Subject: Rotary table for small milling machines

Hello,

We sell small milling machines to repair shops, toolrooms and training workshops. Many of these customers need to mill arcs and drill at measured angles. We would like you to design a hand-driven rotary table that can be used both lying flat and standing upright. We expect to sell 1,500 a year, and each should cost us no more than 350 dollars to make.

It has to fit what our customers own. The machine's bed is 240 mm wide, with three 14 mm T-slots at 63 mm pitch for M12 bolts. Upright, the table works with our tailstock, whose centre adjusts from 90 to 130 mm above the bed. Work is held with our T-nuts for 10 mm slots (M8 studs), or on Morse taper 2 arbors. The face should be at least 135 mm across.

Headroom is short, so lying flat it may be at most 90 mm high. One person lifts it on and off the machine, so please stay under 14 kg.

The work weighs up to 35 kg lying flat. Cutting puts up to 35 N m on the table, both while an arc is being milled and when the table is locked. A cut must never drive the table round against the operator. Cranking under that load should take no more than 60 N of hand force. Locking should need about 100 N of hand effort and no spanner, and release within a quarter turn.

Angles must be readable to 30 seconds of arc or better, all the way round. For setting up, the operator must also be able to spin the table freely by hand. The face must be parallel to the bed, or square to it when upright, within 0.03 mm in 100 mm.

It will live among coolant, oil and chips.

Regards,
Purchasing, machine accessories

**Design reasoning**

## What the cut asks of a hand-driven table

The brief gives 35 N m on the table. I design for 40 N m and 400 N of work weight, to have something in hand. There are two load cases. In one the drive carries the cut while the operator cranks an arc. In the other the table is locked and the drive should be spared.

A single-start worm and wheel gives fine division and refuses to run backwards. A pin-and-hole index plate would be cheaper, but it cannot mill an arc.

## One casting, two ways up

A separate angle bracket could stand a flat table upright. It would add a joint to the squareness and another machined casting to the cost. I put both mounting faces on one grey iron body instead.

Flat, the height is 50 mm of body plus 30 mm of table, so 80 mm. A forked lug takes an M12 bolt in the bed's middle slot. A strap clamp enters a window cast in the foot at the other end. Upright, the foot puts the centre 102 mm above the bed, inside the tailstock's range. Its two slots, 14 by 24 mm and 116 mm apart, also accept bolts in the bed's outer slots, 126 mm apart.

The foot stops 78 mm above the base, 2 mm below the table's face, so long work passes over it.

## Ninety teeth

The wheel has 90 teeth of module 1, so one turn of the handwheel is 4 degrees. With an 18 mm worm the centres are (90 + 18) / 2 = 54 mm apart. The lead angle is atan(1/18) = 3.2 degrees. Greased friction of 0.1 has an angle of 5.7 degrees, so a cut cannot drive the worm.

Sixty teeth of module 1.5 fit the same wheel diameter and are stronger. But a turn is then 6 degrees, and at 2 minutes a line a 54 mm dial needs 180 lines only 0.94 mm apart. The lead angle also rises to 4.8 degrees, close to the friction angle. I keep 90, with 120 lines 1.41 mm apart. A vernier splits each 2 minutes into six, so it reads 20 seconds.

The tooth force is 40 N m / 45 mm = 890 N. The wheel is phosphor bronze and the worm is hard steel. The wheel's rim is throated, and its flanks are hollowed to the worm's curve over the middle 7 mm of the face.

## Keeping the hand force down

At the brief's 35 N m the tooth force is 780 N. The worm then needs 780 N × 9 mm × tan(3.2° + 6.1°) = 1.15 N m. With the grip 38.5 mm from the axis that is 30 N, before friction in the bearings.

A handwheel small enough to stay above the bed would put the grip at about 20 mm. That gives 57 N from the teeth alone, which leaves nothing for the rest. So the wheel is 95 mm across and hangs over the bed's edge. Its rim starts 146.5 mm from the table's axis, and the edge is at 120.

Plain thrust faces on the worm would add about 780 N × 0.1 × 10.7 mm = 0.84 N m, another 22 N at the grip. I buy needle thrust bearings, one for each direction.

## Letting the table spin free

The worm must leave the teeth. A sliding housing would need a slideway and a gib. An eccentric sleeve turns in a plain round bore, which suits the cost aim. The shaft runs in a cast iron carrier with its bore 3 mm off centre. A 90 degree turn takes the worm's axis from 54 to 57 mm from the table's axis. The worm's 10 mm radius then clears the 46.25 mm wheel by 0.75 mm.

One flat on the carrier stops both ends of the swing against a single screw, and that screw also sets the backlash. A lock screw with a cross bar holds the carrier. A flat key in a groove takes the worm's outward thrust, and a threaded collar takes the inward thrust.

## Locking at the rim

A lock on the spindle would act at a small radius. Two clamps at the rim instead pull the table onto a ring face of about 70 mm mean radius. A 100 N pull on a 37.5 mm handle gives 3.75 N m. With friction of 0.1, that is 3.75 N m / 1.1 mm = 3.4 kN in an M8 bolt.

The clamp piece is a lever, and just under half of that force reaches its nose. Friction acts under the table and at the nose, so the two clamps hold about 45 N m. An eighth of a turn back frees them. The far bolt is left-handed, so that the handles tighten as mirror images.

## Processes at 1,500 a year

Body, table and handwheel are sand castings: milling these shapes from solid would waste most of the block. They need draft, fillets and stock on the machined faces. The body's base is ground first, then foot and ring face from it. The table's ring face, wheel register and spindle are ground in one holding, so that they run true together. The Morse socket is cut in the table itself, which saves a sleeve and its fit.

The worm is turned in bar bought hard and then polished. Quenching and thread grinding would make a better worm, but the cost aim decides against them. The wheel is turned from bronze tube and hobbed. Nuts, rings, dials and bolts are turned from free-cutting steel, blackened or satin chromed. Clamp pieces are milled from flat bar. Pointer and data plate are laser cut and rolled.

Bought parts are the 6005 spindle bearing, needle thrust bearings, shims, the handwheel's key, the lock screw's cross pin, the ball behind the mesh stop, oilers, rivets and screws.

## Order of assembly

The wheel is pressed and screwed to the table. The inner thrust bearing, carrier, collar, outer thrust bearing and nut go on the worm shaft in that order, and the nut is set until the end play is gone. The body gets its oiler, plugs, pointer, plate and bearing. Then the table is lowered in and held by a thrust ring and a slit retaining ring from below.

The worm unit slides in swung out of mesh, and its key follows. Next comes the mesh stop, and the collar is screwed up to the boss. The engagement ring and vernier ring follow, then the handwheel with its dial, and the lock screw. Clamps, shims, bolts and handles go on last. The fitter picks the shim that points each tight handle outward.

## Check against the brief

- **Face at least 135 mm:** met, 150 mm inside the edge chamfer.
- **Height at most 90 mm:** met, 80 mm. The handwheel reaches below the bed's surface, beyond its edge.
- **Mass under 14 kg:** met, 12 kg.
- **Bed, tailstock, T-nuts, Morse 2:** met. The table's T-slots are 10 mm wide, and 19 by 8 mm below their lips; its socket is Morse taper 2. The foot has no locating keys, so the upright table is aligned with an indicator.
- **35 kg of work:** met. On about 5,200 mm² of ring face it presses with 0.07 MPa, where slow cast iron slideways bear about 1 MPa.
- **35 N m while cranking:** met by calculation against yield, and to be tested. With flanks hollowed over only 3.4 mm of the face, I estimate a stress at 40 N m of 480 MPa with two teeth sharing and 680 with one, against first yield near 540. The gear is the limit. Heavy straight cuts belong on the clamps, but an arc cannot be milled there. So the hob hollows the flanks over 7 mm: one tooth then sees 680 × √(3.4 / 7) = 474 MPa, for a little more hobbing time. Wear of the bronze flanks isn't in this sum, and has to be worked out before release.
- **35 N m locked, 100 N of effort:** met by calculation, 45 N m at a friction of 0.1.
- **Release within a quarter turn:** met, 45 degrees.
- **No back-driving:** met by calculation while friction stays above tan 3.2° = 0.056. Vibration in a heavy cut is to be tested; if the worm creeps, it needs a larger diameter for a smaller lead angle.
- **Hand force at most 60 N:** to be tested. With all friction I estimate 46 N at 40 N m when greased, and 75 N run dry, which would miss. So it must never run dry: the rim's oiler feeds ring face and gear, the boss's feeds the worm's journal, and the manual must set an oiling interval.
- **Reading to 30 seconds:** met, 20 seconds. Without numerals the operator would have to count lines from the starting angle. So the table's rim is numbered every 10 degrees, and the dial every 10 minutes, starting again at each whole degree. The dial is first set to 0 with the pointer on a whole degree.
- **Free spin:** met, with 0.75 mm of clearance.
- **0.03 mm in 100 mm:** met by calculation flat, not shown upright, and to be tested on the assembled table. Grinding is set to hold 0.01 on the body's ring face and on its foot, each from the base, and 0.01 in the table. At worst these add up to 0.02 flat and 0.03 upright, which leaves nothing in hand upright for bending under clamps and work. That bending must be calculated, and the foot's limit tightened by as much. Limits of 0.02 would add up to 0.04 and 0.06, which would miss, so I accept the slower grinding.
- **Coolant and chips:** to be tested. The cavity's floor is plugged and the table overlaps the body's drum by 1 mm. The model has no seal at the ring face; if coolant gets in there, one must be added.
- **350 dollars:** not costed. The single body casting, the eccentric carrier, the turned worm and the as-cast lug slot serve it, but castings, machining and bought parts must be priced at 1,500 a year before release.

Two clearances are tight. The dials clear the bed by 5 mm in mesh and by 2 mm swung out. Upright, the handwheel clears the foot's plane by 0.5 mm and passes 2.5 mm beyond it when swung out, so it must hang over the edge there too.

One assembly step can't be swapped. The outer thrust washer reaches 14 + 3 = 17 mm from the carrier's axis, but the collar's M35 x 1.5 thread has an inside radius of only 16.7 mm. The collar would foul the washer as it starts on the carrier's thread, so it goes on before that bearing.

design.py (build123d, millimetres) builds the pieces and their assembly, and ends with product, the parts list, where each made piece names the folder of its shop programs. Its other words: bodies: what moves as one, the first standing still; joins: how the copies of a body hold; joints: a tree, each at 0 in the pose drawn; after: joints that move first; holds_by: the pair that keeps a setting, or hand, or load; stops: copies that meet at the end of a range; couples: gears, screws, belts and cables; order: each copy with the way it comes from, and how far; show: about six seconds of the product at work; stands: false if it is held, hung or bolted down; mounted: what a wall, door or bench holds; comes_out: pulls right out; carries: the load of its use; yearly: how many are made in a year; spec: the ratings, loads, sizes and flows of such a product; tolerances: datums, sizes and fits that matter, by piece. Part 1 of 2:

FILE: design.py
"""Horizontal and vertical rotary table, 152 mm, 90 : 1, with a worm that swings out of mesh."""
from functools import cache
from math import acos, atan, cos, degrees, hypot, pi, radians, sin, sqrt, tan

from build123d import *


EDGE = 0.5  # usual chamfer
PLAY = 0.03  # running fits, off the shaft
SLIP = 0.05  # rings that are set by hand, off the shaft
TIGHT = 0.02  # press fits
GAP = 0.2  # between faces that pass each other
DRAFT = 1.5
STOCK = 2.5  # on the machined faces of castings
TICK_VEE, TICK_W, DEGREE_W = 60, 0.2, 0.4  # engraved lines: their angle, and their width on the dials and on the table
TICK_SHORT, TICK_MID, TICK_LONG, DIAL_TICK_LONG = 2.5, 3.5, 4.8, 6
FIGURE_W, FIGURE_DEEP, TABLE_FIGURE, TABLE_FIGURE_Z, DIAL_FIGURE, DIAL_FIGURE_Z = 0.25, 0.2, 2.8, 7.2, 2, 8  # engraved numerals: their stroke, and their height and place beyond the lines
PITCH = {3: 0.5, 4: 0.7, 5: 0.8, 6: 1, 8: 1.25, 10: 1.5, 14: 1, 24: 1.5, 35: 1.5}
CLEAR = {3: 3.4, 5: 5.5, 6: 6.6, 8: 8.4}

# Worm gear
MODULE, TEETH, WORM_PITCH_D, PRESSURE, BACKLASH = 1, 90, 18, 20, 0.05
LEAD, LEAD_ANGLE = pi * MODULE, degrees(atan(MODULE / WORM_PITCH_D))
WHEEL_PITCH_D = TEETH * MODULE
WORM_X, WORM_Z = (WHEEL_PITCH_D + WORM_PITCH_D) / 2, 32  # the dials stay clear of the base's plane, in mesh and out of it
THROW, SWING = 3, 90  # the carrier's eccentricity and its turn out of mesh
CARRIER_Z = WORM_Z - THROW

# Body
BODY_H, DRUM_R = 50, 75
FLANGE_R, FLANGE_H = 82, 14
LUG_X, LUG_W, LUG_SLOT, LUG_BOLT_X, LUG_SPOT, LUG_SPOT_DEEP = -98, 61, 15, -87, 27, 1.5  # seat for an M12 washer (ISO 7089) or collar nut (DIN 6331)
LUG_SPOT_X = -90
CENTRE_H, FOOT_T, FOOT_W, FOOT_H, FOOT_RELIEF_R = 102, 17, 158, 78, 94
FOOT_SLOT_Y, FOOT_SLOT_Z, FOOT_SLOT_L, FOOT_SLOT_W, FOOT_LEDGE_Z = 58, 66, 24, 14, 51
WINDOW_W, WINDOW_H, WINDOW_DEEP = 116, 25, 22  # takes a strap clamp when the table lies flat
BOSS_R, BOSS_END, BOSS_LEAN, DECK_H = 23, 96, 3, 46
BOSS_H = CARRIER_Z + BOSS_R
DRUM_TOP = BOSS_H + 1  # as cast
CAVITY_R, FLOOR_T, HUB_R, HUB_H, HUB_BORE = 63, 9, 30, 37, 40
DRAIN_M, DRAIN_L, DRAIN_R, DRAIN_ANGLES = 8, 8, 47, (60, 180, 300)  # hold the casting for milling; plugged, they keep oil in and chips out
BEARING_D, BEARING_W, BEARING_Z, NUT_ROOM_D = 47, 12, 21, 50  # bearing 6005
CARRIER_D, BORE_PAST = 35, 18
CLAMP_ANGLES, CLAMP_R, HANDLE_ANGLES = (-110, 70), 84, (-83, 104)
SEAT_R, SEAT_W, SEAT_H, SEAT_FRONT, SEAT_GAP, SEAT_EDGE = 98, 30, 55, 14, 1.5, 1
SEAT_TAP = 19
LOCK_Y, BOSS_OILER_Y, BOSS_OILER_PROUD = 79, 65, 1
STOP_Y, STOP_FLAT, STOP_M, STOP_L, STOP_BALL_D = 88, 9.5, 4, 8, 2.5  # mesh stop
STOP_Z = CARRIER_Z - STOP_FLAT - STOP_M / 2
STOP_SPOT_D, STOP_SPOT_X = 8, WORM_X + 23
KEEP_Y, KEEP_D, KEEP_L, KEEP_FLATS, KEEP_TONGUE, PLUG_M, PLUG_L, PLUG_TAP = 70, 8, 22, 5, 4, 10, 10, 14  # round key with a flat tongue that keeps the carrier in, and the screw behind it
OILER_D, OILER_L, OILER_TIGHT = 6, 6, 0.03
OILER_WALL, OIL_WAY = 0.4, 4
BEARING_SEAT = BEARING_D - TIGHT
RIVET_D, RIVET_L, RIVET_HOLE, RIVET_CLEAR = 2, 6, 7, 2.4

# Table; its origin is on the face that lies on the body
TABLE_D, TABLE_T, TABLE_EDGE, TABLE_ANGLE = 152, 30, 1, -4
GROOVE_D, GROOVE_Z, GROOVE_W = 142, 9.5, 5.5
SLOTS, SLOT_W, SLOT_LIP, SLOT_END, TEE_W, TEE_H = 3, 10, 8, 27.5, 19, 8  # T-slots for M8 studs
RING_RADII, RING_DEEP = [22 + 13.5 * i for i in range(4)], 0.6
MORSE_D, MORSE_TAPER, MORSE_L, THROUGH_D = 17.78, 1 / 20.02, 65, 14  # Morse taper 2
FACE_OILER_ANGLE, FACE_OILER_SUNK, FACE_OILER_MOUTH = 60, 2, 9.5
RIM_OILER_ANGLE, RIM_OILER_Z = -60, 22
RIM_OILER_DEEP, OIL_RADII = 8, (66, 45.5)  # outlets over the ring face and over the wheel's teeth
TABLE_HUB_D, TABLE_HUB_L, REGISTER_D, REGISTER_L = 86, 5, 66, 7
REGISTER_SEAT = REGISTER_D + 1.5 * TIGHT  # the wheel is pressed on, so that it runs true
SPINDLE_D, SPINDLE_L, SPINDLE_M, SPINDLE_END, SPINDLE_RELIEF = 25, 33, 24, 45, 3
SPINDLE_SEAT = SPINDLE_D - TIGHT / 2  # the bearing's inner ring slides as the retaining ring is set

# Worm wheel and the stack under the table
WHEEL_D, WHEEL_FACE, WHEEL_SCREW_ANGLES, WHEEL_SCREW_R, WHEEL_TAP = 92.5, 10, range(30, 360, 60), 38.5, 14
THROAT_R, FLANK_STOCK = WORM_PITCH_D / 2 - MODULE, 0.25  # a hob of the worm's size is sunk into that stock, and hollows each flank to the worm's curve
HOLLOW_HALF = sqrt(WORM_PITCH_D * FLANK_STOCK / tan(radians(PRESSURE)))
WHEEL_Z = WORM_Z - WHEEL_FACE / 2
WHEEL_T = BODY_H - TABLE_HUB_L - WHEEL_Z
THRUST_D, THRUST_T, THRUST_NOSE_D, THRUST_NOSE = 44, 5, 31, 1
RETAINER_T, RETAINER_HOLE_R, SPANNER_D, SLIT_Z, SLIT_W, SLIT_X, SLIT_SCREW_ANGLES = 11, 17, 4, 4, 2, 6, (-25, 25)

# Along the worm, measured from the table's axis toward the handwheel
WORM_D, WORM_ROOT_D = WORM_PITCH_D + 2 * MODULE, WORM_PITCH_D - 2.5 * MODULE
WORM_HALF, WORM_EDGE, WORM_NECK_D, WORM_NECK_ROUND, SHOULDER_D, SHOULDER_AT, NEEDLES_AT = 14, 2, 15, 0.8, 26, 24, 27
NEEDLE_D, CAGE_T, RACE_T = 28, 2, 1  # needle thrust cage AXK 1528 between two washers AS 1528, at each end of the carrier
NEEDLES_T = CAGE_T + 2 * RACE_T
CARRIER_AT = NEEDLES_AT + NEEDLES_T
JOURNAL_D, JOURNAL_ROUND, WORM_NUT_M, WORM_RELIEF, SHAFT_END_D = 15, 0.2, 14, 1.5, 10
RING_AT, VERNIER_AT, DIAL_AT, RIM_AT, FACE_AT = 105.5, 113, 123, 146.5, 159.5
SPIGOT_D, CARRIER_NOSE_D, CARRIER_END = 28.5, 32.5, 112  # the spigot is trimmed to the nose's diameter, so that the collar passes
NUT_D, NUT_T, NUT_MOUTH, NUT_HOLE_D, NUT_HOLE_R = 26, 6, 1.2, 3, 10
NUT_AT = CARRIER_END + NEEDLES_T
LOCK_GROOVE_W, LOCK_GROOVE_D, KEEP_GROOVE_D, STOP_SLOT_W, CARRIER_OIL_D = 7, 34, 28, 6, 3
COLLAR_D, COLLAR_T = 44, 8.5
COLLAR_RELIEF, COLLAR_SCREW_ANGLE, HOOK_ANGLES, HOOK_DEEP = 3, -10, (-70, -140), 2.4  # the collar is threaded on the carrier, and has holes for a hook spanner
RING_D, RING_SCREW_AT, RING_SCREW_ANGLE = 42, 109, 74
RING_T, RING_SHOULDER, VERNIER_BORE, RING_BOLT_R, RING_BOLT_ANGLES, RING_BOLT_TAP = 13, 6.5, 40.5, 17, (250, 290), 8.5
DIAL_D, DIAL_L, DIAL_TICKS, NECK_D, NECK_AT, NECK_W, DIAL_SCREW_ANGLE = 54, 21, 120, 52, 10.5, 5.5, 172
KNURLS, KNURL_DEEP, KNURL_TIP, KNURL_LEAD = 90, 0.35, 0.1, 180
DIAL_BORE, VERNIER_PARTS, VERNIER_SCREW_Z, VERNIER_SCREW_ANGLE = 38, 6, 3.2, 21
VERNIER_READ = 135  # turned so far, it faces up both on the base and on the foot
HANDWHEEL_D, RIM_ROUND, DISH_D = 95, 1.5, 58
DISH_DEEP, DISH_FLOOR_D, NAVE_D, NAVE_AT, BACK_D = 7.5, 50, 22, 156, 50
KEY_W, KEY_L, KEY_AT, KEY_SEAT, KEY_TOP, SHAFT_END, END_TAP = 3, 14, 132.5, 1.8, 6.4, 155, 11  # DIN 6885 key
END_WASHER_D, END_WASHER_T, END_WASHER_EDGE, HEAD_KNURLS = 21, 3, 1.2, 40
BED_Z = HANDWHEEL_D / 2 - WORM_Z  # the body is bolted to the machine's bed, and the handwheel hangs over its edge
GRIP_R, GRIP_ANGLE, PIN_D, PIN_L = 38.5, 182, 8.5, 5.5
PIN_HOLE, PIN_STUB, AXLE_D, AXLE_L, AXLE_GROOVE_D, AXLE_GROOVE_W, GRIP_BORE = 7, 12, 4.9, 33, 3.4, 3.4, 5  # the grip revolves on its pin
GRIP_D, GRIP_L, GRIP_LAND, GRIP_SLOPE, BELLY_R, BELLY_Z = 9.6, 42, 1, 18, 7.6, 28.5
GRIP_POINTS = [(3.5, 9), (5, 16), (BELLY_R, BELLY_Z), (3.2, 40.5), (0, GRIP_L)]  # (radius, height) of tangent arcs
GRIP_SCREW_M, GRIP_SCREW_L, GRIP_SCREW_ANGLE = 3, 5, -65  # its tip runs in the pin's groove

# Clamps and lock screw
CLAMP_W, CLAMP_OUT_R, CLAMP_T, CLAMP_EDGE, NOSE_GAP = 25, 94, 9.5, 1, 1.5
HEEL_W, HEEL_H = 1.5, 0.5
SHIM_T, SHIM_ROOM_D, SHIM_SUNK = 1, 11.4, 1.5  # the fitter picks a shim of 0.3 to 1.5 that points the tight handle outward: 0.1 turns it 29 degrees
BOLT_HEAD_D, BOLT_HEAD_H, HANDLE_Z = 11, 11, 5.5
BOLT_M, BOLT_L, BOLT_PLAIN = 8, 24, 5  # the far bolt has a left-hand thread, so that the handles tighten as mirror images
HANDLE_D, HANDLE_L, BALL_D = 7.5, 37.5, 13
HANDLE_M, HANDLE_STUB, HANDLE_RELIEF, HANDLE_SUNK = 6, 7.5, 1.6, 2.5  # the handles unscrew, so that clamps and table come off
LOCK_M, LOCK_L, LOCK_THREAD, LOCK_HEAD_D, LOCK_HEAD_H, BAR_D, BAR_L, BAR_ANGLE = 6, 18, 14, 10, 10, 5, 28, -49

# Pointer and data plate
POINTER_ANGLE, POINTER_Z, POINTER_T, POINTER_W, POINTER_H, POINTER_PITCH = -85, 36, 0.6, 22, 8, 16
TONGUE_ROOT, TONGUE_W, TONGUE_TOP, TIP_L, INDEX_W = 10, 4.5, 13.7, 4, 0.15  # the tip lies flat on the drum
PLATE_Z, PLATE_H, PLATE_T, PLATE_ARC, PLATE_MARGIN = 36, 24, 0.5, 48, 3
PLATE_R, POINTER_R = [DRUM_R + (BODY_H - z) * tan(radians(DRAFT)) + SLIP for z in (PLATE_Z, POINTER_Z)]

UP = (Align.CENTER, Align.CENTER, Align.MIN)
DOWN = (Align.CENTER, Align.CENTER, Align.MAX)


def polar(r, angle):
    return r * cos(radians(angle)), r * sin(radians(angle))


def around(r, angles):
    return Locations(*[polar(r, angle) for angle in angles])


def radial(r, angle, z):
    """A place on a round face, with its z pointing outward."""
    return Rot(0, 0, angle) * Pos(r, 0, z) * Rot(0, 90, 0)


def on_drum(r, angle, z):
    """A place for a rolled plate that leans with the drum's draft."""
    return Rot(0, 0, angle) * Pos(r, 0, z) * Rot(0, -DRAFT, 0) * Pos(-r, 0, 0)


def rims(part, *which):
    """The round edges about Z with these (diameter, height)."""
    return [e for e in part.edges().filter_by(GeomType.CIRCLE) if any(abs(2 * e.radius - d) < 1e-3 and (e.arc_center - Vector(0, 0, z)).length < 1e-3 for d, z in which)]


def steps(*sizes, start=0, mode=Mode.ADD):
    """Cylinders in a row along Z, each (diameter, height where it ends)."""
    for d, end in sizes:
        with Locations((0, 0, min(start, end))):
            Cylinder(d / 2, abs(end - start), align=UP, mode=mode)
        start = end


def drilled(d, depth, point=140):
    """A blind hole with the drill's point, down from z = 0."""
    with BuildPart(mode=Mode.PRIVATE) as hole:
        with BuildSketch(Plane.XZ):
            Polygon((0, 0), (0, -depth - d / 2 / tan(radians(point / 2))), (d / 2, -depth), (d / 2, 0), align=None)
        revolve(axis=Axis.Z)
    return hole.part


def tapped(m, depth):
    """A blind thread, drilled two pitches deeper."""
    return drilled(m - PITCH[m], depth + 2 * PITCH[m]) + Solid.make_cylinder(m / 2, depth, Plane.XY.offset(-depth))


def relief_d(m):
    return m - 1.5 * PITCH[m]


def tick_length(i, every=5):
    return TICK_LONG if i % (2 * every) == 0 else TICK_MID if i % every == 0 else TICK_SHORT


def ticks(d, marks, z=0, way=1, width=TICK_W):
    """The V-cuts of a scale on diameter d, from the edge at z; each mark is (angle, length)."""
    deep = width / 2 / tan(radians(TICK_VEE / 2))
    vee = Face(Wire.make_polygon([(d / 2 - deep, 0, z), (d / 2 + deep, -width, z), (d / 2 + deep, width, z)]))
    return [Rot(0, 0, angle) * Solid.extrude(vee, (0, 0, way * length)) for angle, length in marks]


STROKES = {"a": (0, 2), "b": (1, 1), "c": (1, -1), "d": (0, -2), "e": (-1, -1), "f": (-1, 1), "g": (0, 0)}  # their middles, in quarters of the height
DIGITS = "abcdef", "bc", "abged", "abgcd", "fgbc", "afgcd", "afgedc", "abc", "abcdefg", "abcdfg"


@cache
def figure(digit, height):
    """The cut of one digit, in square strokes."""
    with BuildSketch(mode=Mode.PRIVATE) as strokes:
        for x, y in [STROKES[stroke] for stroke in DIGITS[int(digit)]]:
            with Locations((x * height / 4, y * height / 4)):
                Rectangle(height / 2 + FIGURE_W, FIGURE_W, rotation=90 if x else 0)
    return Solid.extrude(strokes.face(), (0, 0, 2 * FIGURE_DEEP))


def numerals(d, marks, z, height, way=1):
    """The cuts of a scale's numbers on diameter d, with their heads toward +z or, with way = -1, toward -z; each mark is (angle, number)."""
    places = [(radial(d / 2 - FIGURE_DEEP, angle, z) * Rot(0, 0, 90 * way), str(number)) for angle, number in marks]
    return [place * Pos((i - (len(number) - 1) / 2) * 0.9 * height, 0) * figure(digit, height) for place, number in places for i, digit in enumerate(number)]


TABLE_MARKS = [(i, tick_length(i)) for i in range(360)]
DIAL_MARKS = [(i * 360 / DIAL_TICKS, TICK_MID if i % 5 else DIAL_TICK_LONG) for i in range(DIAL_TICKS)]
TABLE_NUMBERS = [(i, i) for i in range(0, 360, 10)]  # degrees
DIAL_NUMBERS = [(i * 360 / DIAL_TICKS, 2 * i % 60) for i in range(0, DIAL_TICKS, 5)]  # minutes, from 0 again at each degree
VERNIER_STEP = 360 / DIAL_TICKS * (VERNIER_PARTS - 1) / VERNIER_PARTS
VERNIER_MARKS = [(i * VERNIER_STEP, TICK_SHORT if i % 3 else TICK_LONG) for i in range(-VERNIER_PARTS, VERNIER_PARTS + 1)]

PLATE_PLACE, POINTER_PLACE = on_drum(PLATE_R, 180, PLATE_Z), on_drum(POINTER_R, POINTER_ANGLE, POINTER_Z)
PLATE_HOLES = [radial(PLATE_R, side * (PLATE_ARC / 2 - degrees(PLATE_MARGIN / PLATE_R)), z * (PLATE_H / 2 - PLATE_MARGIN)) for side in (-1, 1) for z in (-1, 1)]
POINTER_HOLES = [radial(POINTER_R, side * degrees(POINTER_PITCH / 2 / POINTER_R), 0) for side in (-1, 1)]
PLATE_RIVETS = [PLATE_PLACE * hole for hole in PLATE_HOLES]
POINTER_RIVETS = [POINTER_PLACE * hole for hole in POINTER_HOLES]

@cache
def body_casting():
    """The body as poured, but without the window in its foot."""
    slope, foot_x, side_x = tan(radians(DRAFT)), CENTRE_H - FOOT_T - 1.5, polar(BOSS_R, BOSS_LEAN)
    toe = side_x[0] + (CARRIER_Z + side_x[1] + STOCK) * tan(radians(BOSS_LEAN))
    flank = [(WORM_X - toe, -STOCK), (WORM_X - side_x[0], CARRIER_Z + side_x[1])]
    base = Plane.XY.offset(-STOCK)
    drum = Solid.make_cone(DRUM_R + (BODY_H + STOCK) * slope, DRUM_R - 10 * slope, BODY_H + STOCK + 10, base)
    hump = WORM_X + sqrt(BOSS_R**2 - (DECK_H - CARRIER_Z) ** 2), DECK_H
    with BuildPart() as body:
        # Worm housing, deck and upright foot
        with BuildSketch(Plane.XZ) as side:
            with BuildLine():
                Polyline(flank[1], flank[0], (CENTRE_H + 5, -STOCK), (CENTRE_H + 5, FOOT_H), (foot_x, FOOT_H), (foot_x - (FOOT_H - DECK_H) * slope, DECK_H), hump)
                ThreePointArc(flank[1], (WORM_X, BOSS_H), hump)
            make_face()
            fillet([v for v in side.vertices() if abs(v.X - foot_x) < 2], 3)
            fillet(side.vertices().sort_by_distance(hump)[0], 10)
        extrude(amount=FOOT_W, both=True)
        with BuildSketch(base):
            Rectangle(2 * (CENTRE_H + STOCK + 1), FOOT_W)
        extrude(amount=FOOT_H + 10, taper=1, mode=Mode.INTERSECT)
        fillet([e for e in body.edges(Select.NEW) if e.center().Z > 0 and WORM_X < e.center().X < CENTRE_H], 2)
        with BuildPart(mode=Mode.SUBTRACT):
            with BuildSketch(Plane.XZ) as relief:
                Polygon((0, DECK_H), (FOOT_RELIEF_R - 1, DECK_H), (FOOT_RELIEF_R, FOOT_H + 1), (0, FOOT_H + 1), align=None)
                fillet(relief.vertices().group_by(Axis.Y)[0].sort_by(Axis.X)[-1], 3)
            revolve(axis=Axis.Z)
            split(bisect_by=Plane.YZ.offset(DRUM_R))
        fillet([e for e in body.edges(Select.NEW) if e.center().Z > DECK_H + 0.01], 1.5)
        # Worm boss
        with BuildPart():
            with BuildSketch(Plane.XZ.offset(LOCK_Y - 9)):
                with BuildLine():
                    far = [(2 * WORM_X - x, z) for x, z in flank]
                    Polyline(flank[1], flank[0], *far)
                    ThreePointArc(flank[1], (WORM_X, BOSS_H), far[1])
                make_face()
            extrude(amount=40)
            split(bisect_by=Plane((0, -BOSS_END - STOCK, CARRIER_Z), z_dir=(0, 1, -slope)))
        fillet(body.edges().sort_by_distance((WORM_X + BOSS_R + 1, -FOOT_W / 2, FLANGE_H))[0], 3)
        # Drum, blended into the deck; flange with the forked lug for an M12 bolt
        add(drum)
        fillet([e for e in body.edges(Select.NEW) if 0 < e.center().Z < BOSS_H + 1], 5)
        with BuildPart() as flange:
            with BuildSketch(base) as plan:
                Circle(FLANGE_R)
                Rectangle(-LUG_X + 0.3, LUG_W, align=(Align.MAX, Align.CENTER))
                fillet(plan.vertices().group_by(Axis.X)[1], 14)
                fillet(plan.vertices().group_by(Axis.X)[0], 8)
                SlotCenterPoint((LUG_X, 0), (LUG_BOLT_X, 0), LUG_SLOT - 0.4, mode=Mode.SUBTRACT)
                fillet(plan.vertices().group_by(Axis.X)[0].sort_by(Axis.Y)[1:3], 2.5)
                with Locations((WORM_X - BOSS_R + 1, 0)):
                    Rectangle(10, BOSS_END - 1, align=(Align.MIN, Align.MAX))
                fillet(plan.vertices().sort_by_distance((WORM_X - BOSS_R, -DRUM_R, 0))[0], 11)
            extrude(amount=FLANGE_H + STOCK, taper=DRAFT)
            fillet([e for e in flange.edges().group_by(Axis.Z)[-1] if e.center().X < WORM_X - BOSS_R + 2], 2)
            add(drum)
            fillet([e for e in flange.edges(Select.NEW) if abs(e.center().Z - FLANGE_H) < 0.01], 3)
        steps((2 * FLANGE_R, FOOT_H), start=DRUM_TOP, mode=Mode.SUBTRACT)
        # Clamp seats
        with BuildPart(mode=Mode.PRIVATE) as seat:
            with BuildSketch(Plane.XY.offset(SEAT_H + STOCK)), Locations((SEAT_R - EDGE, 0)):
                RectangleRounded(40, SEAT_W - 1, 2, align=(Align.MAX, Align.CENTER))
            extrude(amount=FLANGE_H - 4 - SEAT_H - STOCK, taper=-DRAFT)
            split(bisect_by=Plane((SEAT_R, 0, SEAT_H - SEAT_FRONT), z_dir=(-1, 0, 0.65)))
        add([Rot(0, 0, angle) * seat.part for angle in CLAMP_ANGLES])
        fillet([e for e in body.edges(Select.NEW) if 22 < e.center().Z < BODY_H and e.center().X < WORM_X - BOSS_R], 2)
        # Gear cavity round the bearing hub
        with BuildSketch(Plane.XZ) as cavity:
            top = SEAT_H + 2 * STOCK
            Polygon((0, HUB_H + STOCK), (HUB_R, HUB_H + STOCK), (HUB_R + 1, FLOOR_T), (CAVITY_R - 1.5, FLOOR_T), (CAVITY_R + 0.3, top), (0, top), align=None)
            fillet(cavity.vertices().group_by(Axis.Y)[0], 4)
        revolve(axis=Axis.Z, mode=Mode.SUBTRACT)
    return body.part


def body_window(out=10):
    with BuildPart() as window:
        with BuildSketch(Plane.YZ.offset(CENTRE_H - WINDOW_DEEP)), Locations((0, CARRIER_Z)):
            RectangleRounded(WINDOW_W, WINDOW_H, 5)
        extrude(amount=WINDOW_DEEP + out, taper=-DRAFT)
        fillet(window.edges().group_by(Axis.X)[0], 3)
    return window.part

def make_body():
    with BuildPart() as body:
        add(body_casting())
        add(body_window(), mode=Mode.SUBTRACT)
        # Machined faces: base, foot, ring face, hub, seats for bolts and clamps, and boss
        split(bisect_by=Plane.XY)
        split(bisect_by=Plane.YZ.offset(CENTRE_H), keep=Keep.BOTTOM)
        steps((2 * HUB_R + 10, BODY_H), (TABLE_D + 2 * SEAT_GAP, FOOT_H), start=HUB_H, mode=Mode.SUBTRACT)
        with Locations((CENTRE_H - FOOT_T, 0, FOOT_LEDGE_Z)):
            Box(10, FOOT_W, FOOT_H, align=(Align.MAX, Align.CENTER, Align.MIN), mode=Mode.SUBTRACT)
        with BuildSketch(Plane.XY.offset(FLANGE_H - LUG_SPOT_DEEP)):
            SlotCenterPoint((LUG_X, 0), (LUG_SPOT_X, 0), LUG_SPOT)
        extrude(amount=FLANGE_H, mode=Mode.SUBTRACT)
        with PolarLocations(CLAMP_R, 2, CLAMP_ANGLES[0]), Locations((0, 0, SEAT_H)):
            Box(40, 40, 10, align=UP, mode=Mode.SUBTRACT)
        chamfer([e for e in body.edges(Select.NEW) if hypot(*tuple(e.center())[:2]) > CLAMP_R], SEAT_EDGE)
        with around(CLAMP_R, CLAMP_ANGLES), Locations((0, 0, SEAT_H)):
            add(tapped(BOLT_M, SEAT_TAP), mode=Mode.SUBTRACT)
        with Locations(Plane.XZ.offset(BOSS_END) * Pos(WORM_X, CARRIER_Z)):
            Box(70, 70, 10, align=UP, mode=Mode.SUBTRACT)
            Cylinder(CARRIER_D / 2, BOSS_END + BORE_PAST, align=DOWN, mode=Mode.SUBTRACT)
            Cone(CARRIER_D / 2 - 1, CARRIER_D / 2 + EDGE, 1 + EDGE, align=DOWN, mode=Mode.SUBTRACT)
        # Spindle bearing's seat
        steps((NUT_ROOM_D, BEARING_Z - 1), (BEARING_SEAT, BEARING_Z + BEARING_W), (HUB_BORE, HUB_H), mode=Mode.SUBTRACT)
        chamfer(rims(body, (BEARING_SEAT, BEARING_Z - 1)), EDGE)
        with around(DRAIN_R, DRAIN_ANGLES):
            Cylinder(DRAIN_M / 2, FLOOR_T + 1, align=UP, mode=Mode.SUBTRACT)
        # Slots for M12 bolts in the foot
        with BuildSketch(Plane.YZ.offset(CENTRE_H)), Locations((-FOOT_SLOT_Y, FOOT_SLOT_Z), (FOOT_SLOT_Y, FOOT_SLOT_Z)):
            SlotOverall(FOOT_SLOT_L, FOOT_SLOT_W)
        extrude(amount=-FOOT_T - 2, mode=Mode.SUBTRACT)
        # Lock screw, oiler, mesh stop, the carrier's key and rivets
        for y, d in ((LOCK_Y, LOCK_M), (BOSS_OILER_Y, OILER_D)):
            with Locations((WORM_X, -y, CARRIER_Z)):
                Cylinder(d / 2, BOSS_R + 1, align=UP, mode=Mode.SUBTRACT)
        with Locations(Pos(STOP_SPOT_X, -STOP_Y, STOP_Z) * Rot(0, 90, 0)):
            Cylinder(STOP_SPOT_D / 2, 5, align=UP, mode=Mode.SUBTRACT)
            Cylinder(STOP_M / 2, STOP_SPOT_X - WORM_X, align=DOWN, mode=Mode.SUBTRACT)
        with Locations(Pos(CENTRE_H, -KEEP_Y, CARRIER_Z) * Rot(0, 90, 0)):
            add(tapped(PLUG_M, PLUG_TAP), mode=Mode.SUBTRACT)
            Cylinder(KEEP_D / 2, CENTRE_H - WORM_X, align=DOWN, mode=Mode.SUBTRACT)
        with Locations(*[place * Pos(0, 0, 1) for place in PLATE_RIVETS + POINTER_RIVETS]):
            add(drilled(RIVET_D, RIVET_HOLE + 1, 118), mode=Mode.SUBTRACT)
    return body.part


def make_table():
    r, hub_end = TABLE_D / 2, -TABLE_HUB_L - REGISTER_L
    with BuildPart() as table:
        steps((TABLE_D, GROOVE_Z + GROOVE_W), (GROOVE_D, GROOVE_Z), (TABLE_D, 0), (TABLE_HUB_D, -TABLE_HUB_L), (REGISTER_SEAT, hub_end), (SPINDLE_SEAT, -SPINDLE_L),
              (relief_d(SPINDLE_M), -SPINDLE_L - SPINDLE_RELIEF), (SPINDLE_M, -SPINDLE_END), start=TABLE_T)
        # Morse taper 2 socket
        Hole(THROUGH_D / 2)
        with Locations((0, 0, TABLE_T)):
            Cone((MORSE_D - MORSE_L * MORSE_TAPER) / 2, MORSE_D / 2, MORSE_L, align=DOWN, mode=Mode.SUBTRACT)
        chamfer(rims(table, (TABLE_D, TABLE_T), (MORSE_D, TABLE_T), (SPINDLE_M, -SPINDLE_END)), TABLE_EDGE)
        chamfer(rims(table, (REGISTER_SEAT, hub_end), (SPINDLE_SEAT, -SPINDLE_L)), EDGE)
        # Centring rings
        with BuildSketch(Plane.XZ), Locations(*[(ring, TABLE_T) for ring in RING_RADII]):
            RegularPolygon(RING_DEEP, 4)
        revolve(axis=Axis.Z, mode=Mode.SUBTRACT)
        # T-slots with chamfered lips
        for z, width, depth, taper in ((TABLE_T, SLOT_W + 2 * TABLE_EDGE, TABLE_EDGE + 1, 45), (TABLE_T, SLOT_W, SLOT_LIP, 0), (TABLE_T - SLOT_LIP, TEE_W, TEE_H, 0)):
            with BuildSketch(Plane.XY.offset(z)), PolarLocations(r, SLOTS):
                SlotCenterToCenter(2 * (r - SLOT_END), width)
            extrude(amount=-depth, taper=taper, mode=Mode.SUBTRACT)
        # Oilers: the face's feeds the bearing, the rim's the ring face and the worm gear
        with Locations((*polar(RING_RADII[0], FACE_OILER_ANGLE), TABLE_T)):
            CounterSinkHole(OIL_WAY / 2, FACE_OILER_MOUTH / 2, counter_sink_angle=90)
            add(drilled(OILER_D, FACE_OILER_SUNK + OILER_L + 1), mode=Mode.SUBTRACT)
        with Locations(radial(r, RIM_OILER_ANGLE, RIM_OILER_Z)):
            add([drilled(OILER_D, RIM_OILER_DEEP, 118), drilled(OIL_WAY, r - OIL_RADII[1] + OIL_WAY / 2, 118)], mode=Mode.SUBTRACT)
        with Locations(*[polar(at, RIM_OILER_ANGLE) for at in OIL_RADII]):
            Cylinder(OIL_WAY / 2, RIM_OILER_Z, align=UP, mode=Mode.SUBTRACT)
        with Locations((0, 0, -TABLE_HUB_L)), around(WHEEL_SCREW_R, WHEEL_SCREW_ANGLES):
            add(tapped(5, WHEEL_TAP), rotation=(180, 0, 0), mode=Mode.SUBTRACT)
        add(Compound(ticks(TABLE_D, TABLE_MARKS, width=DEGREE_W) + numerals(TABLE_D, TABLE_NUMBERS, TABLE_FIGURE_Z, TABLE_FIGURE)), mode=Mode.SUBTRACT, clean=False)
    return table.part


def wheel_gap(h):
    """The section of an involute tooth gap, h above the worm's axis."""
    r, base_r = WHEEL_PITCH_D / 2, WHEEL_PITCH_D / 2 * cos(radians(PRESSURE))
    involute = lambda at: tan(acos(base_r / at)) - acos(base_r / at)
    half = (LEAD / 4 + BACKLASH / 2 - FLANK_STOCK * min(1, (h / HOLLOW_HALF) ** 2)) / r - involute(r)
    twist = h * tan(radians(LEAD_ANGLE)) / r
    left, right = ([polar(at, degrees(twist + side * (half + involute(at)))) for at in (r - 1.25 * MODULE, r, r + 1.5 * MODULE)] for side in (1, -1))
    with BuildSketch(mode=Mode.PRIVATE) as gap:
        with BuildLine():
            ThreePointArc(*left)
            ThreePointArc(*right)
            Line(left[0], right[0])
            Line(left[2], right[2])
        make_face()
    return Pos(0, 0, WHEEL_FACE / 2 + h) * gap.face()


def make_worm_wheel():
    """Its rim is throated and its flanks are hollow, so that the worm bears along lines."""
    # The hollows reach over the middle of the face only, and the roots run straight
    with BuildPart(mode=Mode.PRIVATE) as gap:
        for heights in ((-WHEEL_FACE / 2, -HOLLOW_HALF), (-HOLLOW_HALF, 0, HOLLOW_HALF), (HOLLOW_HALF, WHEEL_FACE / 2)):
            loft([wheel_gap(h) for h in heights])
    with BuildPart() as wheel:
        with BuildSketch(Plane.XZ):
            Rectangle(WHEEL_D / 2, WHEEL_FACE, align=Align.MIN)
            with Locations((WORM_X, WHEEL_FACE / 2)):
                Circle(THROAT_R, mode=Mode.SUBTRACT)
        revolve(axis=Axis.Z)
        add([place * gap.part for place in PolarLocations(0, TEETH, 180 / TEETH)], mode=Mode.SUBTRACT)
        steps((TABLE_HUB_D, WHEEL_T), start=WHEEL_FACE)
        Hole(REGISTER_D / 2)
        chamfer(rims(wheel, (TABLE_HUB_D, WHEEL_T), (REGISTER_D, WHEEL_T), (REGISTER_D, 0)), EDGE)
        with around(WHEEL_SCREW_R, WHEEL_SCREW_ANGLES):
            Hole(CLEAR[5] / 2)
    return wheel.part


def make_thrust_ring():
    with BuildPart() as ring:
        steps((THRUST_D, THRUST_T - THRUST_NOSE), (THRUST_NOSE_D, THRUST_T))
        Hole((SPINDLE_D + GAP) / 2)
        chamfer(rims(ring, (THRUST_D, THRUST_T - THRUST_NOSE)), EDGE)
    return ring.part


def make_retaining_ring():
    """Two set screws spread its slit, which locks it on the spindle's thread."""
    with BuildPart() as ring:
        steps((THRUST_D, RETAINER_T))
        Hole(SPINDLE_M / 2)
        chamfer(rims(ring, (THRUST_D, 0), (THRUST_D, RETAINER_T)), EDGE)
        with Locations((SLIT_X, 0, SLIT_Z)):
            Box(THRUST_D, THRUST_D, SLIT_W, align=(Align.MIN, Align.CENTER, Align.MIN), mode=Mode.SUBTRACT)
        with around(RETAINER_HOLE_R, SLIT_SCREW_ANGLES):
            Cylinder(4 / 2, SLIT_Z, align=UP, mode=Mode.SUBTRACT)
        with PolarLocations(RETAINER_HOLE_R, 2, 90):
            Hole(SPANNER_D / 2)
    return ring.part


WORM_TIP = LEAD / 2 - 2 * 1.25 * MODULE * tan(radians(PRESSURE)) + BACKLASH  # width of the groove's floor
HUB_AT = DIAL_AT + GAP


def make_worm_shaft():
    """Its origin is where the worm meets the wheel."""
    # The thread is finish-turned in bar that is already hard, and polished, in place of being quenched and ground
    deep = (WORM_D - WORM_ROOT_D) / 2 + 0.2
    mouth = WORM_TIP / 2 + deep * tan(radians(PRESSURE))
    with BuildPart(mode=Mode.PRIVATE) as groove:
        with BuildSketch(Plane.XZ), Locations((WORM_ROOT_D / 2, 0)):
            Polygon((0, -WORM_TIP / 2), (deep, -mouth), (deep, mouth), (0, WORM_TIP / 2), align=None)
        sweep(path=Edge.make_helix(LEAD, LEAD, WORM_PITCH_D / 2), is_frenet=True)
    with BuildPart() as shaft:
        steps((WORM_D, WORM_HALF), (WORM_NECK_D, SHOULDER_AT), (SHOULDER_D, NEEDLES_AT), (JOURNAL_D - PLAY, NUT_AT), (relief_d(WORM_NUT_M), NUT_AT + WORM_RELIEF),
              (WORM_NUT_M, HUB_AT), (SHAFT_END_D - TIGHT, SHAFT_END), start=-WORM_HALF)
        chamfer(rims(shaft, (WORM_D, -WORM_HALF), (WORM_D, WORM_HALF)), WORM_EDGE)
        chamfer(rims(shaft, (WORM_NUT_M, HUB_AT), (SHAFT_END_D - TIGHT, SHAFT_END)), EDGE)
        fillet(rims(shaft, (WORM_NECK_D, SHOULDER_AT)), WORM_NECK_ROUND)
        fillet(rims(shaft, (JOURNAL_D - PLAY, NEEDLES_AT)), JOURNAL_ROUND)
        for turn in range(-5, 5):
            add(Pos(0, 0, turn * LEAD) * Rot(0, 0, 180) * groove.part, mode=Mode.SUBTRACT, clean=False)
        with BuildSketch(Plane.YZ.offset(SHAFT_END_D / 2 - KEY_SEAT)), Locations((0, KEY_AT)):
            SlotOverall(KEY_L, KEY_W - TIGHT, rotation=90)
        extrude(amount=KEY_W, mode=Mode.SUBTRACT)
        with Locations((0, 0, SHAFT_END)):
            add(tapped(6, END_TAP), mode=Mode.SUBTRACT)
    return shaft.part


def make_worm_nut():
    with BuildPart() as nut:
        steps((NUT_D, NUT_T))
        Hole(WORM_NUT_M / 2)
        chamfer(rims(nut, (NUT_D, 0), (NUT_D, NUT_T)), EDGE)
        chamfer(rims(nut, (WORM_NUT_M, 0)), NUT_MOUTH)
        with Locations((0, 0, NUT_T)), PolarLocations(NUT_HOLE_R, 2, 90):  # for a pin spanner
            add(drilled(NUT_HOLE_D, NUT_T / 2, 118), mode=Mode.SUBTRACT)
        with Locations(radial(0, 0, NUT_T / 2)):
            Cylinder(4 / 2, NUT_D, align=UP, mode=Mode.SUBTRACT)
    return nut.part


CARRIER_L = CARRIER_END - CARRIER_AT
CARRIER_THREAD_Z = BOSS_END + EDGE - CARRIER_AT
CARRIER_GROOVES = [(KEEP_GROOVE_D, KEEP_Y - KEEP_FLATS / 2 - CARRIER_AT, KEEP_FLATS + GAP), (LOCK_GROOVE_D, LOCK_Y - LOCK_GROOVE_W / 2 - CARRIER_AT, LOCK_GROOVE_W),
                   (relief_d(CARRIER_D), CARRIER_THREAD_Z - COLLAR_RELIEF, COLLAR_RELIEF)]  # (diameter, start, width)
CARRIER_OIL_HOLE = radial((CARRIER_D - PLAY) / 2, 90, BOSS_OILER_Y - CARRIER_AT)

def make_carrier():
    """Its origin is on the outside's axis, at the inner end; the shaft's bore lies toward +y."""
    d, shoulder, end = CARRIER_D - PLAY, RING_AT - CARRIER_AT, CARRIER_L
    with BuildPart() as carrier:
        steps(*[step for groove_d, z, width in CARRIER_GROOVES for step in ((d, z), (groove_d, z + width))], (d, shoulder), (CARRIER_NOSE_D, end))
        chamfer(rims(carrier, (d, 0), (CARRIER_NOSE_D, end)), EDGE)
        chamfer(rims(carrier, (d, shoulder)), 2 * EDGE)
        with BuildSketch(Plane.XZ.offset(-THROW)):  # spigot
            r = (SPIGOT_D - SLIP) / 2
            Polygon((r, shoulder), (d, shoulder), (d, end), (r - EDGE, end), (r, end - EDGE), align=None)
        revolve(axis=Axis((0, THROW, 0), (0, 0, 1)), mode=Mode.SUBTRACT)
        with Locations((0, THROW, end)):
            CounterSinkHole(JOURNAL_D / 2, JOURNAL_D / 2 + EDGE, counter_sink_angle=90)
        with Locations((STOP_FLAT, 0, STOP_Y - CARRIER_AT)):  # the cut-away stops the swing both ways
            Box(d, d, STOP_SLOT_W, align=(Align.MIN, Align.CENTER, Align.CENTER), mode=Mode.SUBTRACT)
        with Locations((0, THROW, shoulder)), around(RING_BOLT_R, RING_BOLT_ANGLES):
            add(tapped(3, RING_BOLT_TAP), mode=Mode.SUBTRACT)
        with Locations(CARRIER_OIL_HOLE):  # leads from the boss's oiler to the shaft's journal
            Cylinder(CARRIER_OIL_D / 2, d / 2, align=DOWN, mode=Mode.SUBTRACT)
    return carrier.part


def make_carrier_key():
    """Its flat tongue lies in the carrier's groove, and takes the worm's outward thrust."""
    with BuildPart() as key:
        steps((KEEP_D - PLAY, KEEP_TONGUE))
        Box(KEEP_D, KEEP_FLATS, KEEP_TONGUE, align=UP, mode=Mode.INTERSECT)
        steps((KEEP_D - PLAY, KEEP_L), start=KEEP_TONGUE)
        chamfer(rims(key, (KEEP_D - PLAY, KEEP_L)), EDGE)
    return key.part


def make_collar():
    """Screwed up to the boss, it draws the carrier against its key, so that the worm's thrust has no play."""
    with BuildPart() as collar:
        steps((COLLAR_D, COLLAR_T))
        Hole(CARRIER_D / 2)
        chamfer(rims(collar, *[(d, z) for d in (COLLAR_D, CARRIER_D) for z in (0, COLLAR_T)]), EDGE)
        with Locations(radial(0, 0, COLLAR_T / 2)):
            Cylinder(4 / 2, COLLAR_D, align=UP, mode=Mode.SUBTRACT)
        with Locations(*[radial(COLLAR_D / 2, angle, COLLAR_T / 2) for angle in HOOK_ANGLES]):
            add(drilled(SPANNER_D, HOOK_DEEP, 118), mode=Mode.SUBTRACT)
    return collar.part


def make_engagement_ring():
    with BuildPart() as ring:
        steps((RING_D, RING_SHOULDER), (VERNIER_BORE - SLIP, RING_T))
        Hole(SPIGOT_D / 2)
        chamfer(rims(ring, (RING_D, 0), (SPIGOT_D, 0), (VERNIER_BORE - SLIP, RING_T)), EDGE)
        with around(RING_BOLT_R, RING_BOLT_ANGLES):
            Hole(CLEAR[3] / 2)
        with Locations(radial(0, RING_SCREW_ANGLE, RING_SCREW_AT - RING_AT)):
            Cylinder(4 / 2, RING_D, align=UP, mode=Mode.SUBTRACT)
    return ring.part


VERNIER_T = DIAL_AT - VERNIER_AT


def make_vernier():
    """It turns on the engagement ring and stands off its shoulder: it is set to face the operator, with a feeler's gap to the dial."""
    with BuildPart() as ring:
        steps((DIAL_D, VERNIER_T))
        Hole(VERNIER_BORE / 2)
        chamfer(rims(ring, (DIAL_D, 0), (VERNIER_BORE, VERNIER_T)), EDGE)
        with Locations(radial(0, VERNIER_SCREW_ANGLE, VERNIER_SCREW_Z)):
            Cylinder(4 / 2, DIAL_D, align=UP, mode=Mode.SUBTRACT)
        add(Compound(ticks(DIAL_D, VERNIER_MARKS, VERNIER_T, -1)), mode=Mode.SUBTRACT)
    return ring.part


def make_dial():
    """120 ticks of 2 minutes; the band beyond the neck has a diamond knurl."""
    band = DIAL_L - NECK_AT - NECK_W
    with BuildSketch(Plane.XZ) as vee, Locations((DIAL_D / 2 - KNURL_DEEP, DIAL_L - band / 2)):
        Polygon((0, -KNURL_TIP / 2), (0.5, -KNURL_TIP / 2 - 0.5), (0.5, KNURL_TIP / 2 + 0.5), (0, KNURL_TIP / 2), align=None)
    with BuildPart() as dial:
        steps((DIAL_D, NECK_AT), (NECK_D, NECK_AT + NECK_W), (DIAL_D, DIAL_L))
        Hole(DIAL_BORE / 2)
        chamfer(rims(dial, (DIAL_D, NECK_AT), (DIAL_D, NECK_AT + NECK_W), (DIAL_D, DIAL_L), (DIAL_BORE, 0), (DIAL_BORE, DIAL_L)), EDGE)
        with Locations(radial(0, DIAL_SCREW_ANGLE, NECK_AT + NECK_W / 2)):
            Cylinder(4 / 2, DIAL_D, align=UP, mode=Mode.SUBTRACT)
        for hand in (1, -1):
            groove = extrude(vee.sketch, band, (0, hand * pi * DIAL_D, KNURL_LEAD), both=True, mode=Mode.PRIVATE)
            add([place * groove for place in PolarLocations(0, KNURLS)], mode=Mode.SUBTRACT, clean=False)
        add(Compound(ticks(DIAL_D, DIAL_MARKS) + numerals(DIAL_D, DIAL_NUMBERS, DIAL_FIGURE_Z, DIAL_FIGURE, -1)), mode=Mode.SUBTRACT, clean=False)
    return dial.part

RIM_Z, FACE_Z, NAVE_Z = RIM_AT - HUB_AT, FACE_AT - HUB_AT, NAVE_AT - HUB_AT


def dish_section(stock=0):
    """The hollow in the handwheel's face, as cast; the stock lies on nave and rim."""
    floor, flare = FACE_Z - DISH_DEEP, (DISH_D - DISH_FLOOR_D) / 2 / DISH_DEEP
    with BuildSketch(mode=Mode.PRIVATE) as dish:
        Polygon((0, FACE_Z + stock), (0, NAVE_Z + stock), (NAVE_D / 2 - stock / 2, NAVE_Z + stock), (NAVE_D / 2 + (NAVE_Z - floor) / 2, floor), (DISH_FLOOR_D / 2, floor),
                (DISH_D / 2 + stock * flare, FACE_Z + stock), align=None)
        fillet(dish.vertices().group_by(Axis.Y)[0], 3)
    return dish.sketch


def make_handwheel():
    with BuildPart() as wheel:
        steps((DIAL_BORE - SLIP, DIAL_L), (BACK_D, RIM_Z), (HANDWHEEL_D, FACE_Z))
        fillet(rims(wheel, (HANDWHEEL_D, RIM_Z), (HANDWHEEL_D, FACE_Z)), RIM_ROUND)
        with BuildSketch(Plane.XZ):
            add(dish_section())
        revolve(axis=Axis.Z, mode=Mode.SUBTRACT)
        Hole(SHAFT_END_D / 2)
        chamfer(rims(wheel, (DIAL_BORE - SLIP, 0)), EDGE)
        Box(KEY_TOP, KEY_W + TIGHT, FACE_Z, align=(Align.MIN, Align.CENTER, Align.MIN), mode=Mode.SUBTRACT)
        with Locations((*polar(GRIP_R, GRIP_ANGLE), FACE_Z)):
            Hole(PIN_HOLE / 2)
    return wheel.part


def make_end_washer():
    with BuildPart() as washer:
        steps((END_WASHER_D, END_WASHER_T))
        Hole(CLEAR[6] / 2)
        chamfer(rims(washer, (END_WASHER_D, END_WASHER_T)), END_WASHER_EDGE)
    return washer.part


PIN_SEAT, AXLE_GROOVE_Z = PIN_HOLE + TIGHT, PIN_L + GAP + BELLY_Z - AXLE_GROOVE_W / 2


def make_grip_pin():
    with BuildPart() as pin:
        steps((PIN_SEAT, 0), (PIN_D, PIN_L), (AXLE_D, AXLE_GROOVE_Z), (AXLE_GROOVE_D, AXLE_GROOVE_Z + AXLE_GROOVE_W), (AXLE_D, PIN_L + AXLE_L), start=-PIN_STUB)
        chamfer(rims(pin, (PIN_SEAT, -PIN_STUB), (AXLE_D, PIN_L + AXLE_L)), EDGE)
        fillet(rims(pin, (AXLE_D, PIN_L)), EDGE)
    return pin.part


def grip_arcs():
    arcs, start, heading = [], (GRIP_D / 2, GRIP_LAND), polar(1, 90 + GRIP_SLOPE)
    for point in GRIP_POINTS:
        arcs.append(Edge.make_tangent_arc(start, heading, point))
        start, heading = point, arcs[-1] % 1
    return arcs


def make_grip():
    with BuildPart() as grip:
        with BuildSketch(Plane.XZ):
            with BuildLine():
                Polyline((0, GRIP_L), (0, 0), (GRIP_D / 2, 0), (GRIP_D / 2, GRIP_LAND))
                add(grip_arcs())
            make_face()
        revolve(axis=Axis.Z)
        add(drilled(GRIP_BORE, AXLE_L + 1), rotation=(180, 0, 0), mode=Mode.SUBTRACT)
        chamfer(rims(grip, (GRIP_BORE, 0)), EDGE)
        with Locations(radial(0, GRIP_SCREW_ANGLE, BELLY_Z)):
            Cylinder(GRIP_SCREW_M / 2, 2 * BELLY_R, align=UP, mode=Mode.SUBTRACT)
    return grip.part


def make_lock_screw():
    """Its origin is the tip."""
    with BuildPart() as screw:
        steps((LOCK_M, LOCK_L), (LOCK_HEAD_D, LOCK_L + LOCK_HEAD_H))
        chamfer(rims(screw, (LOCK_M, 0), (LOCK_HEAD_D, LOCK_L), (LOCK_HEAD_D, LOCK_L + LOCK_HEAD_H)), EDGE)
        with Locations(radial(0, 0, LOCK_L + LOCK_HEAD_H / 2)):
            Hole((BAR_D - TIGHT) / 2)
    return screw.part


NOSE_R, NOSE_Z = GROOVE_D / 2 + NOSE_GAP, BODY_H + GROOVE_Z - SEAT_H


def make_clamp_piece():
    """Its origin is the bolt's axis, on the seat. It bears with its heel and its nose only."""
    with BuildPart() as clamp:
        with Locations((-CLAMP_R, 0)):
            Cylinder(CLAMP_OUT_R, CLAMP_T, align=UP)
            steps((2 * (CLAMP_OUT_R - HEEL_W), HEEL_H), (TABLE_D + 2 * SEAT_GAP, NOSE_Z), (2 * NOSE_R, CLAMP_T), mode=Mode.SUBTRACT)
        Box(40, CLAMP_W, CLAMP_T, align=UP, mode=Mode.INTERSECT)
        chamfer(clamp.edges().group_by(Axis.Z)[-1], CLAMP_EDGE)
        with Locations((0, 0, CLAMP_T)):
            CounterBoreHole(CLEAR[BOLT_M] / 2, SHIM_ROOM_D / 2, SHIM_SUNK)
    return clamp.part


def make_clamp_bolt():
    """Its origin is under the head. One has a right-hand thread, the other a left-hand one."""
    with BuildPart() as bolt:
        steps((BOLT_M, 0), (BOLT_HEAD_D, BOLT_HEAD_H), start=-BOLT_L)
        chamfer(rims(bolt, (BOLT_M, -BOLT_L)), 1)
        chamfer(rims(bolt, (BOLT_HEAD_D, BOLT_HEAD_H)), EDGE)
        with Locations(radial(BOLT_HEAD_D / 2, 0, HANDLE_Z)):
            CounterBoreHole(HANDLE_M / 2, (HANDLE_D + 2 * SLIP) / 2, HANDLE_SUNK)
    return bolt.part


HANDLE_AT = BOLT_HEAD_D / 2 - HANDLE_SUNK
BALL_Z = HANDLE_L - HANDLE_AT


def make_clamp_handle():
    """Its origin is the shoulder that seats in the bolt's head."""
    with BuildPart() as handle:
        steps((HANDLE_M, -HANDLE_RELIEF), (relief_d(HANDLE_M), 0), (HANDLE_D, BALL_Z), start=-HANDLE_STUB)
        with Locations((0, 0, BALL_Z)):
            Sphere(BALL_D / 2)
        chamfer(rims(handle, (HANDLE_M, -HANDLE_STUB)), EDGE)
    return handle.part


POINTER_SIDE = [(POINTER_W / 2, -POINTER_H / 2), (POINTER_W / 2, POINTER_H / 2), (TONGUE_ROOT / 2, POINTER_H / 2), (TONGUE_W / 2, TONGUE_TOP - TIP_L), (TONGUE_W / 2, TONGUE_TOP)]
POINTER_OUTLINE = POINTER_SIDE + [(-x, y) for x, y in reversed(POINTER_SIDE)]


def make_pointer():
    with BuildPart() as pointer:
        steps((2 * (POINTER_R + POINTER_T), TONGUE_TOP + 1), start=-POINTER_H)
        Hole(POINTER_R)
        with BuildSketch(Plane.YZ):
            Polygon(*POINTER_OUTLINE, align=None)
        extrude(amount=POINTER_R + 1, mode=Mode.INTERSECT)
        with Locations(*POINTER_HOLES):
            Cylinder(RIVET_CLEAR / 2, 4, mode=Mode.SUBTRACT)
        with Locations((POINTER_R + POINTER_T, 0, TONGUE_TOP)):  # index line
            Box(POINTER_T, INDEX_W, 2 * TIP_L, mode=Mode.SUBTRACT)
    return pointer.part


def make_data_plate():
    with BuildPart() as plate:
        with BuildSketch(Plane.XZ.rotated((0, 0, -PLATE_ARC / 2))), Locations((PLATE_R + PLATE_T / 2, 0)):
            Rectangle(PLATE_T, PLATE_H)
        revolve(axis=Axis.Z, revolution_arc=PLATE_ARC)
        with Locations(*PLATE_HOLES):
            Cylinder(RIVET_CLEAR / 2, 4, mode=Mode.SUBTRACT)
    return plate.part


# Bought parts
def socket(across, z, depth):
    return Solid.extrude(Face(Wire.make_polygon([(*polar(across / sqrt(3), 60 * i), z) for i in range(6)])), (0, 0, -depth))


def make_cap_screw(m, length):
    head, across = {3: (5.5, 2.5), 5: (8.5, 4), 6: (10, 5)}[m]
    with BuildPart() as screw:
        steps((m, 0), (head, m), start=-length)
        chamfer(rims(screw, (m, -length), (head, m)), m / 10)
        add(socket(across, m, 0.55 * m), mode=Mode.SUBTRACT)
    return screw.part


def make_set_screw(m, length):
    with BuildPart() as screw:
        steps((m, -length))
        chamfer(rims(screw, (m, -length)), 0.12 * m)
        add(socket(m / 2, 0, m / 2), mode=Mode.SUBTRACT)
    return screw.part


def make_end_screw():
    with BuildPart() as screw:
        add(make_cap_screw(6, 12))
        add(ticks(10, [(i * 360 / HEAD_KNURLS, 6) for i in range(HEAD_KNURLS)]), mode=Mode.SUBTRACT)
    return screw.part


def make_ring(bore, outside, width):
    with BuildPart() as ring:
        steps((outside, width))
        Hole(bore / 2)
    return ring.part


def make_bearing_ring(inner):
    with BuildPart() as ring:
        add(make_ring(SPINDLE_D, 32, BEARING_W) if inner else make_ring(32.1, BEARING_D, BEARING_W))
        with Locations((0, 0, BEARING_W / 2)):
            Torus((SPINDLE_D + BEARING_D) / 4, 2.4 if inner else 2.39, mode=Mode.SUBTRACT if inner else Mode.ADD)
    return ring.part


def make_oiler():
    with BuildPart() as oiler:
        steps((OILER_D + OILER_TIGHT, -OILER_L))
        steps((OILER_D - 2 * OILER_WALL, -OILER_L), start=-OILER_WALL, mode=Mode.SUBTRACT)
        Hole(0.9)
        with Locations((0, 0, -1.1)):
            Sphere(1.25)
    return oiler.part


def make_rivet():
    with BuildPart() as rivet:
        with Locations((0, 0, -0.6)):
            Sphere(1.9)
        split(bisect_by=Plane.XY)
        steps((RIVET_D + 0.08, -RIVET_L))
    return rivet.part


def make_key():
    with BuildPart() as key:
        with BuildSketch():
            SlotOverall(KEY_L, KEY_W)
        extrude(amount=KEY_W)
    return key.part


def make_bar():
    with BuildPart() as bar:
        steps((BAR_D, BAR_L))
        chamfer(bar.edges().filter_by(GeomType.CIRCLE), EDGE)
    return bar.part


def make_ball():
    with BuildPart() as ball:
        Sphere(STOP_BALL_D / 2)
    return ball.part


def on_worm(at, z=WORM_Z):
    """A place on the worm's axis: z toward the handwheel, y up."""
    return Location(Plane.XZ.offset(at)) * Pos(WORM_X, z)


if __name__ == "__main__":
    on_table = Pos(0, 0, BODY_H) * Rot(0, 0, TABLE_ANGLE)
    on_wheel = Pos(0, 0, WHEEL_Z) * Rot(0, 0, TABLE_ANGLE)
    on_retainer = Pos(0, 0, BEARING_Z - THRUST_T - RETAINER_T)
    on_collar = on_worm(BOSS_END, CARRIER_Z) * Rot(0, 0, COLLAR_SCREW_ANGLE)
    on_lock = Pos(WORM_X, -LOCK_Y, CARRIER_Z + LOCK_GROOVE_D / 2) * Rot(0, 0, BAR_ANGLE)
    on_stop = Pos(WORM_X + STOP_FLAT + STOP_L, -STOP_Y, STOP_Z) * Rot(0, 90, 0)
    ball_out = sqrt((STOP_BALL_D / 2) ** 2 - (STOP_M / 4) ** 2)  # it sits in the stop screw's socket
    nose_out = sqrt((CARRIER_NOSE_D / 2) ** 2 - polar(THROW, RING_SCREW_ANGLE)[0] ** 2) - polar(THROW, RING_SCREW_ANGLE)[1]
    on_grip = on_worm(FACE_AT) * Pos(polar(GRIP_R, GRIP_ANGLE))
    on_keep = Pos(WORM_X + KEEP_GROOVE_D / 2 + GAP, -KEEP_Y, CARRIER_Z) * Rot(0, 90, 0)
    on_bolts = [Pos(*polar(CLAMP_R, angle), SEAT_H + CLAMP_T - SHIM_SUNK + SHIM_T) * Rot(0, 0, handle) for angle, handle in zip(CLAMP_ANGLES, HANDLE_ANGLES)]
    oiler, rivet, bolt, handle, clamp = make_oiler(), make_rivet(), make_clamp_bolt(), make_clamp_handle(), make_clamp_piece()
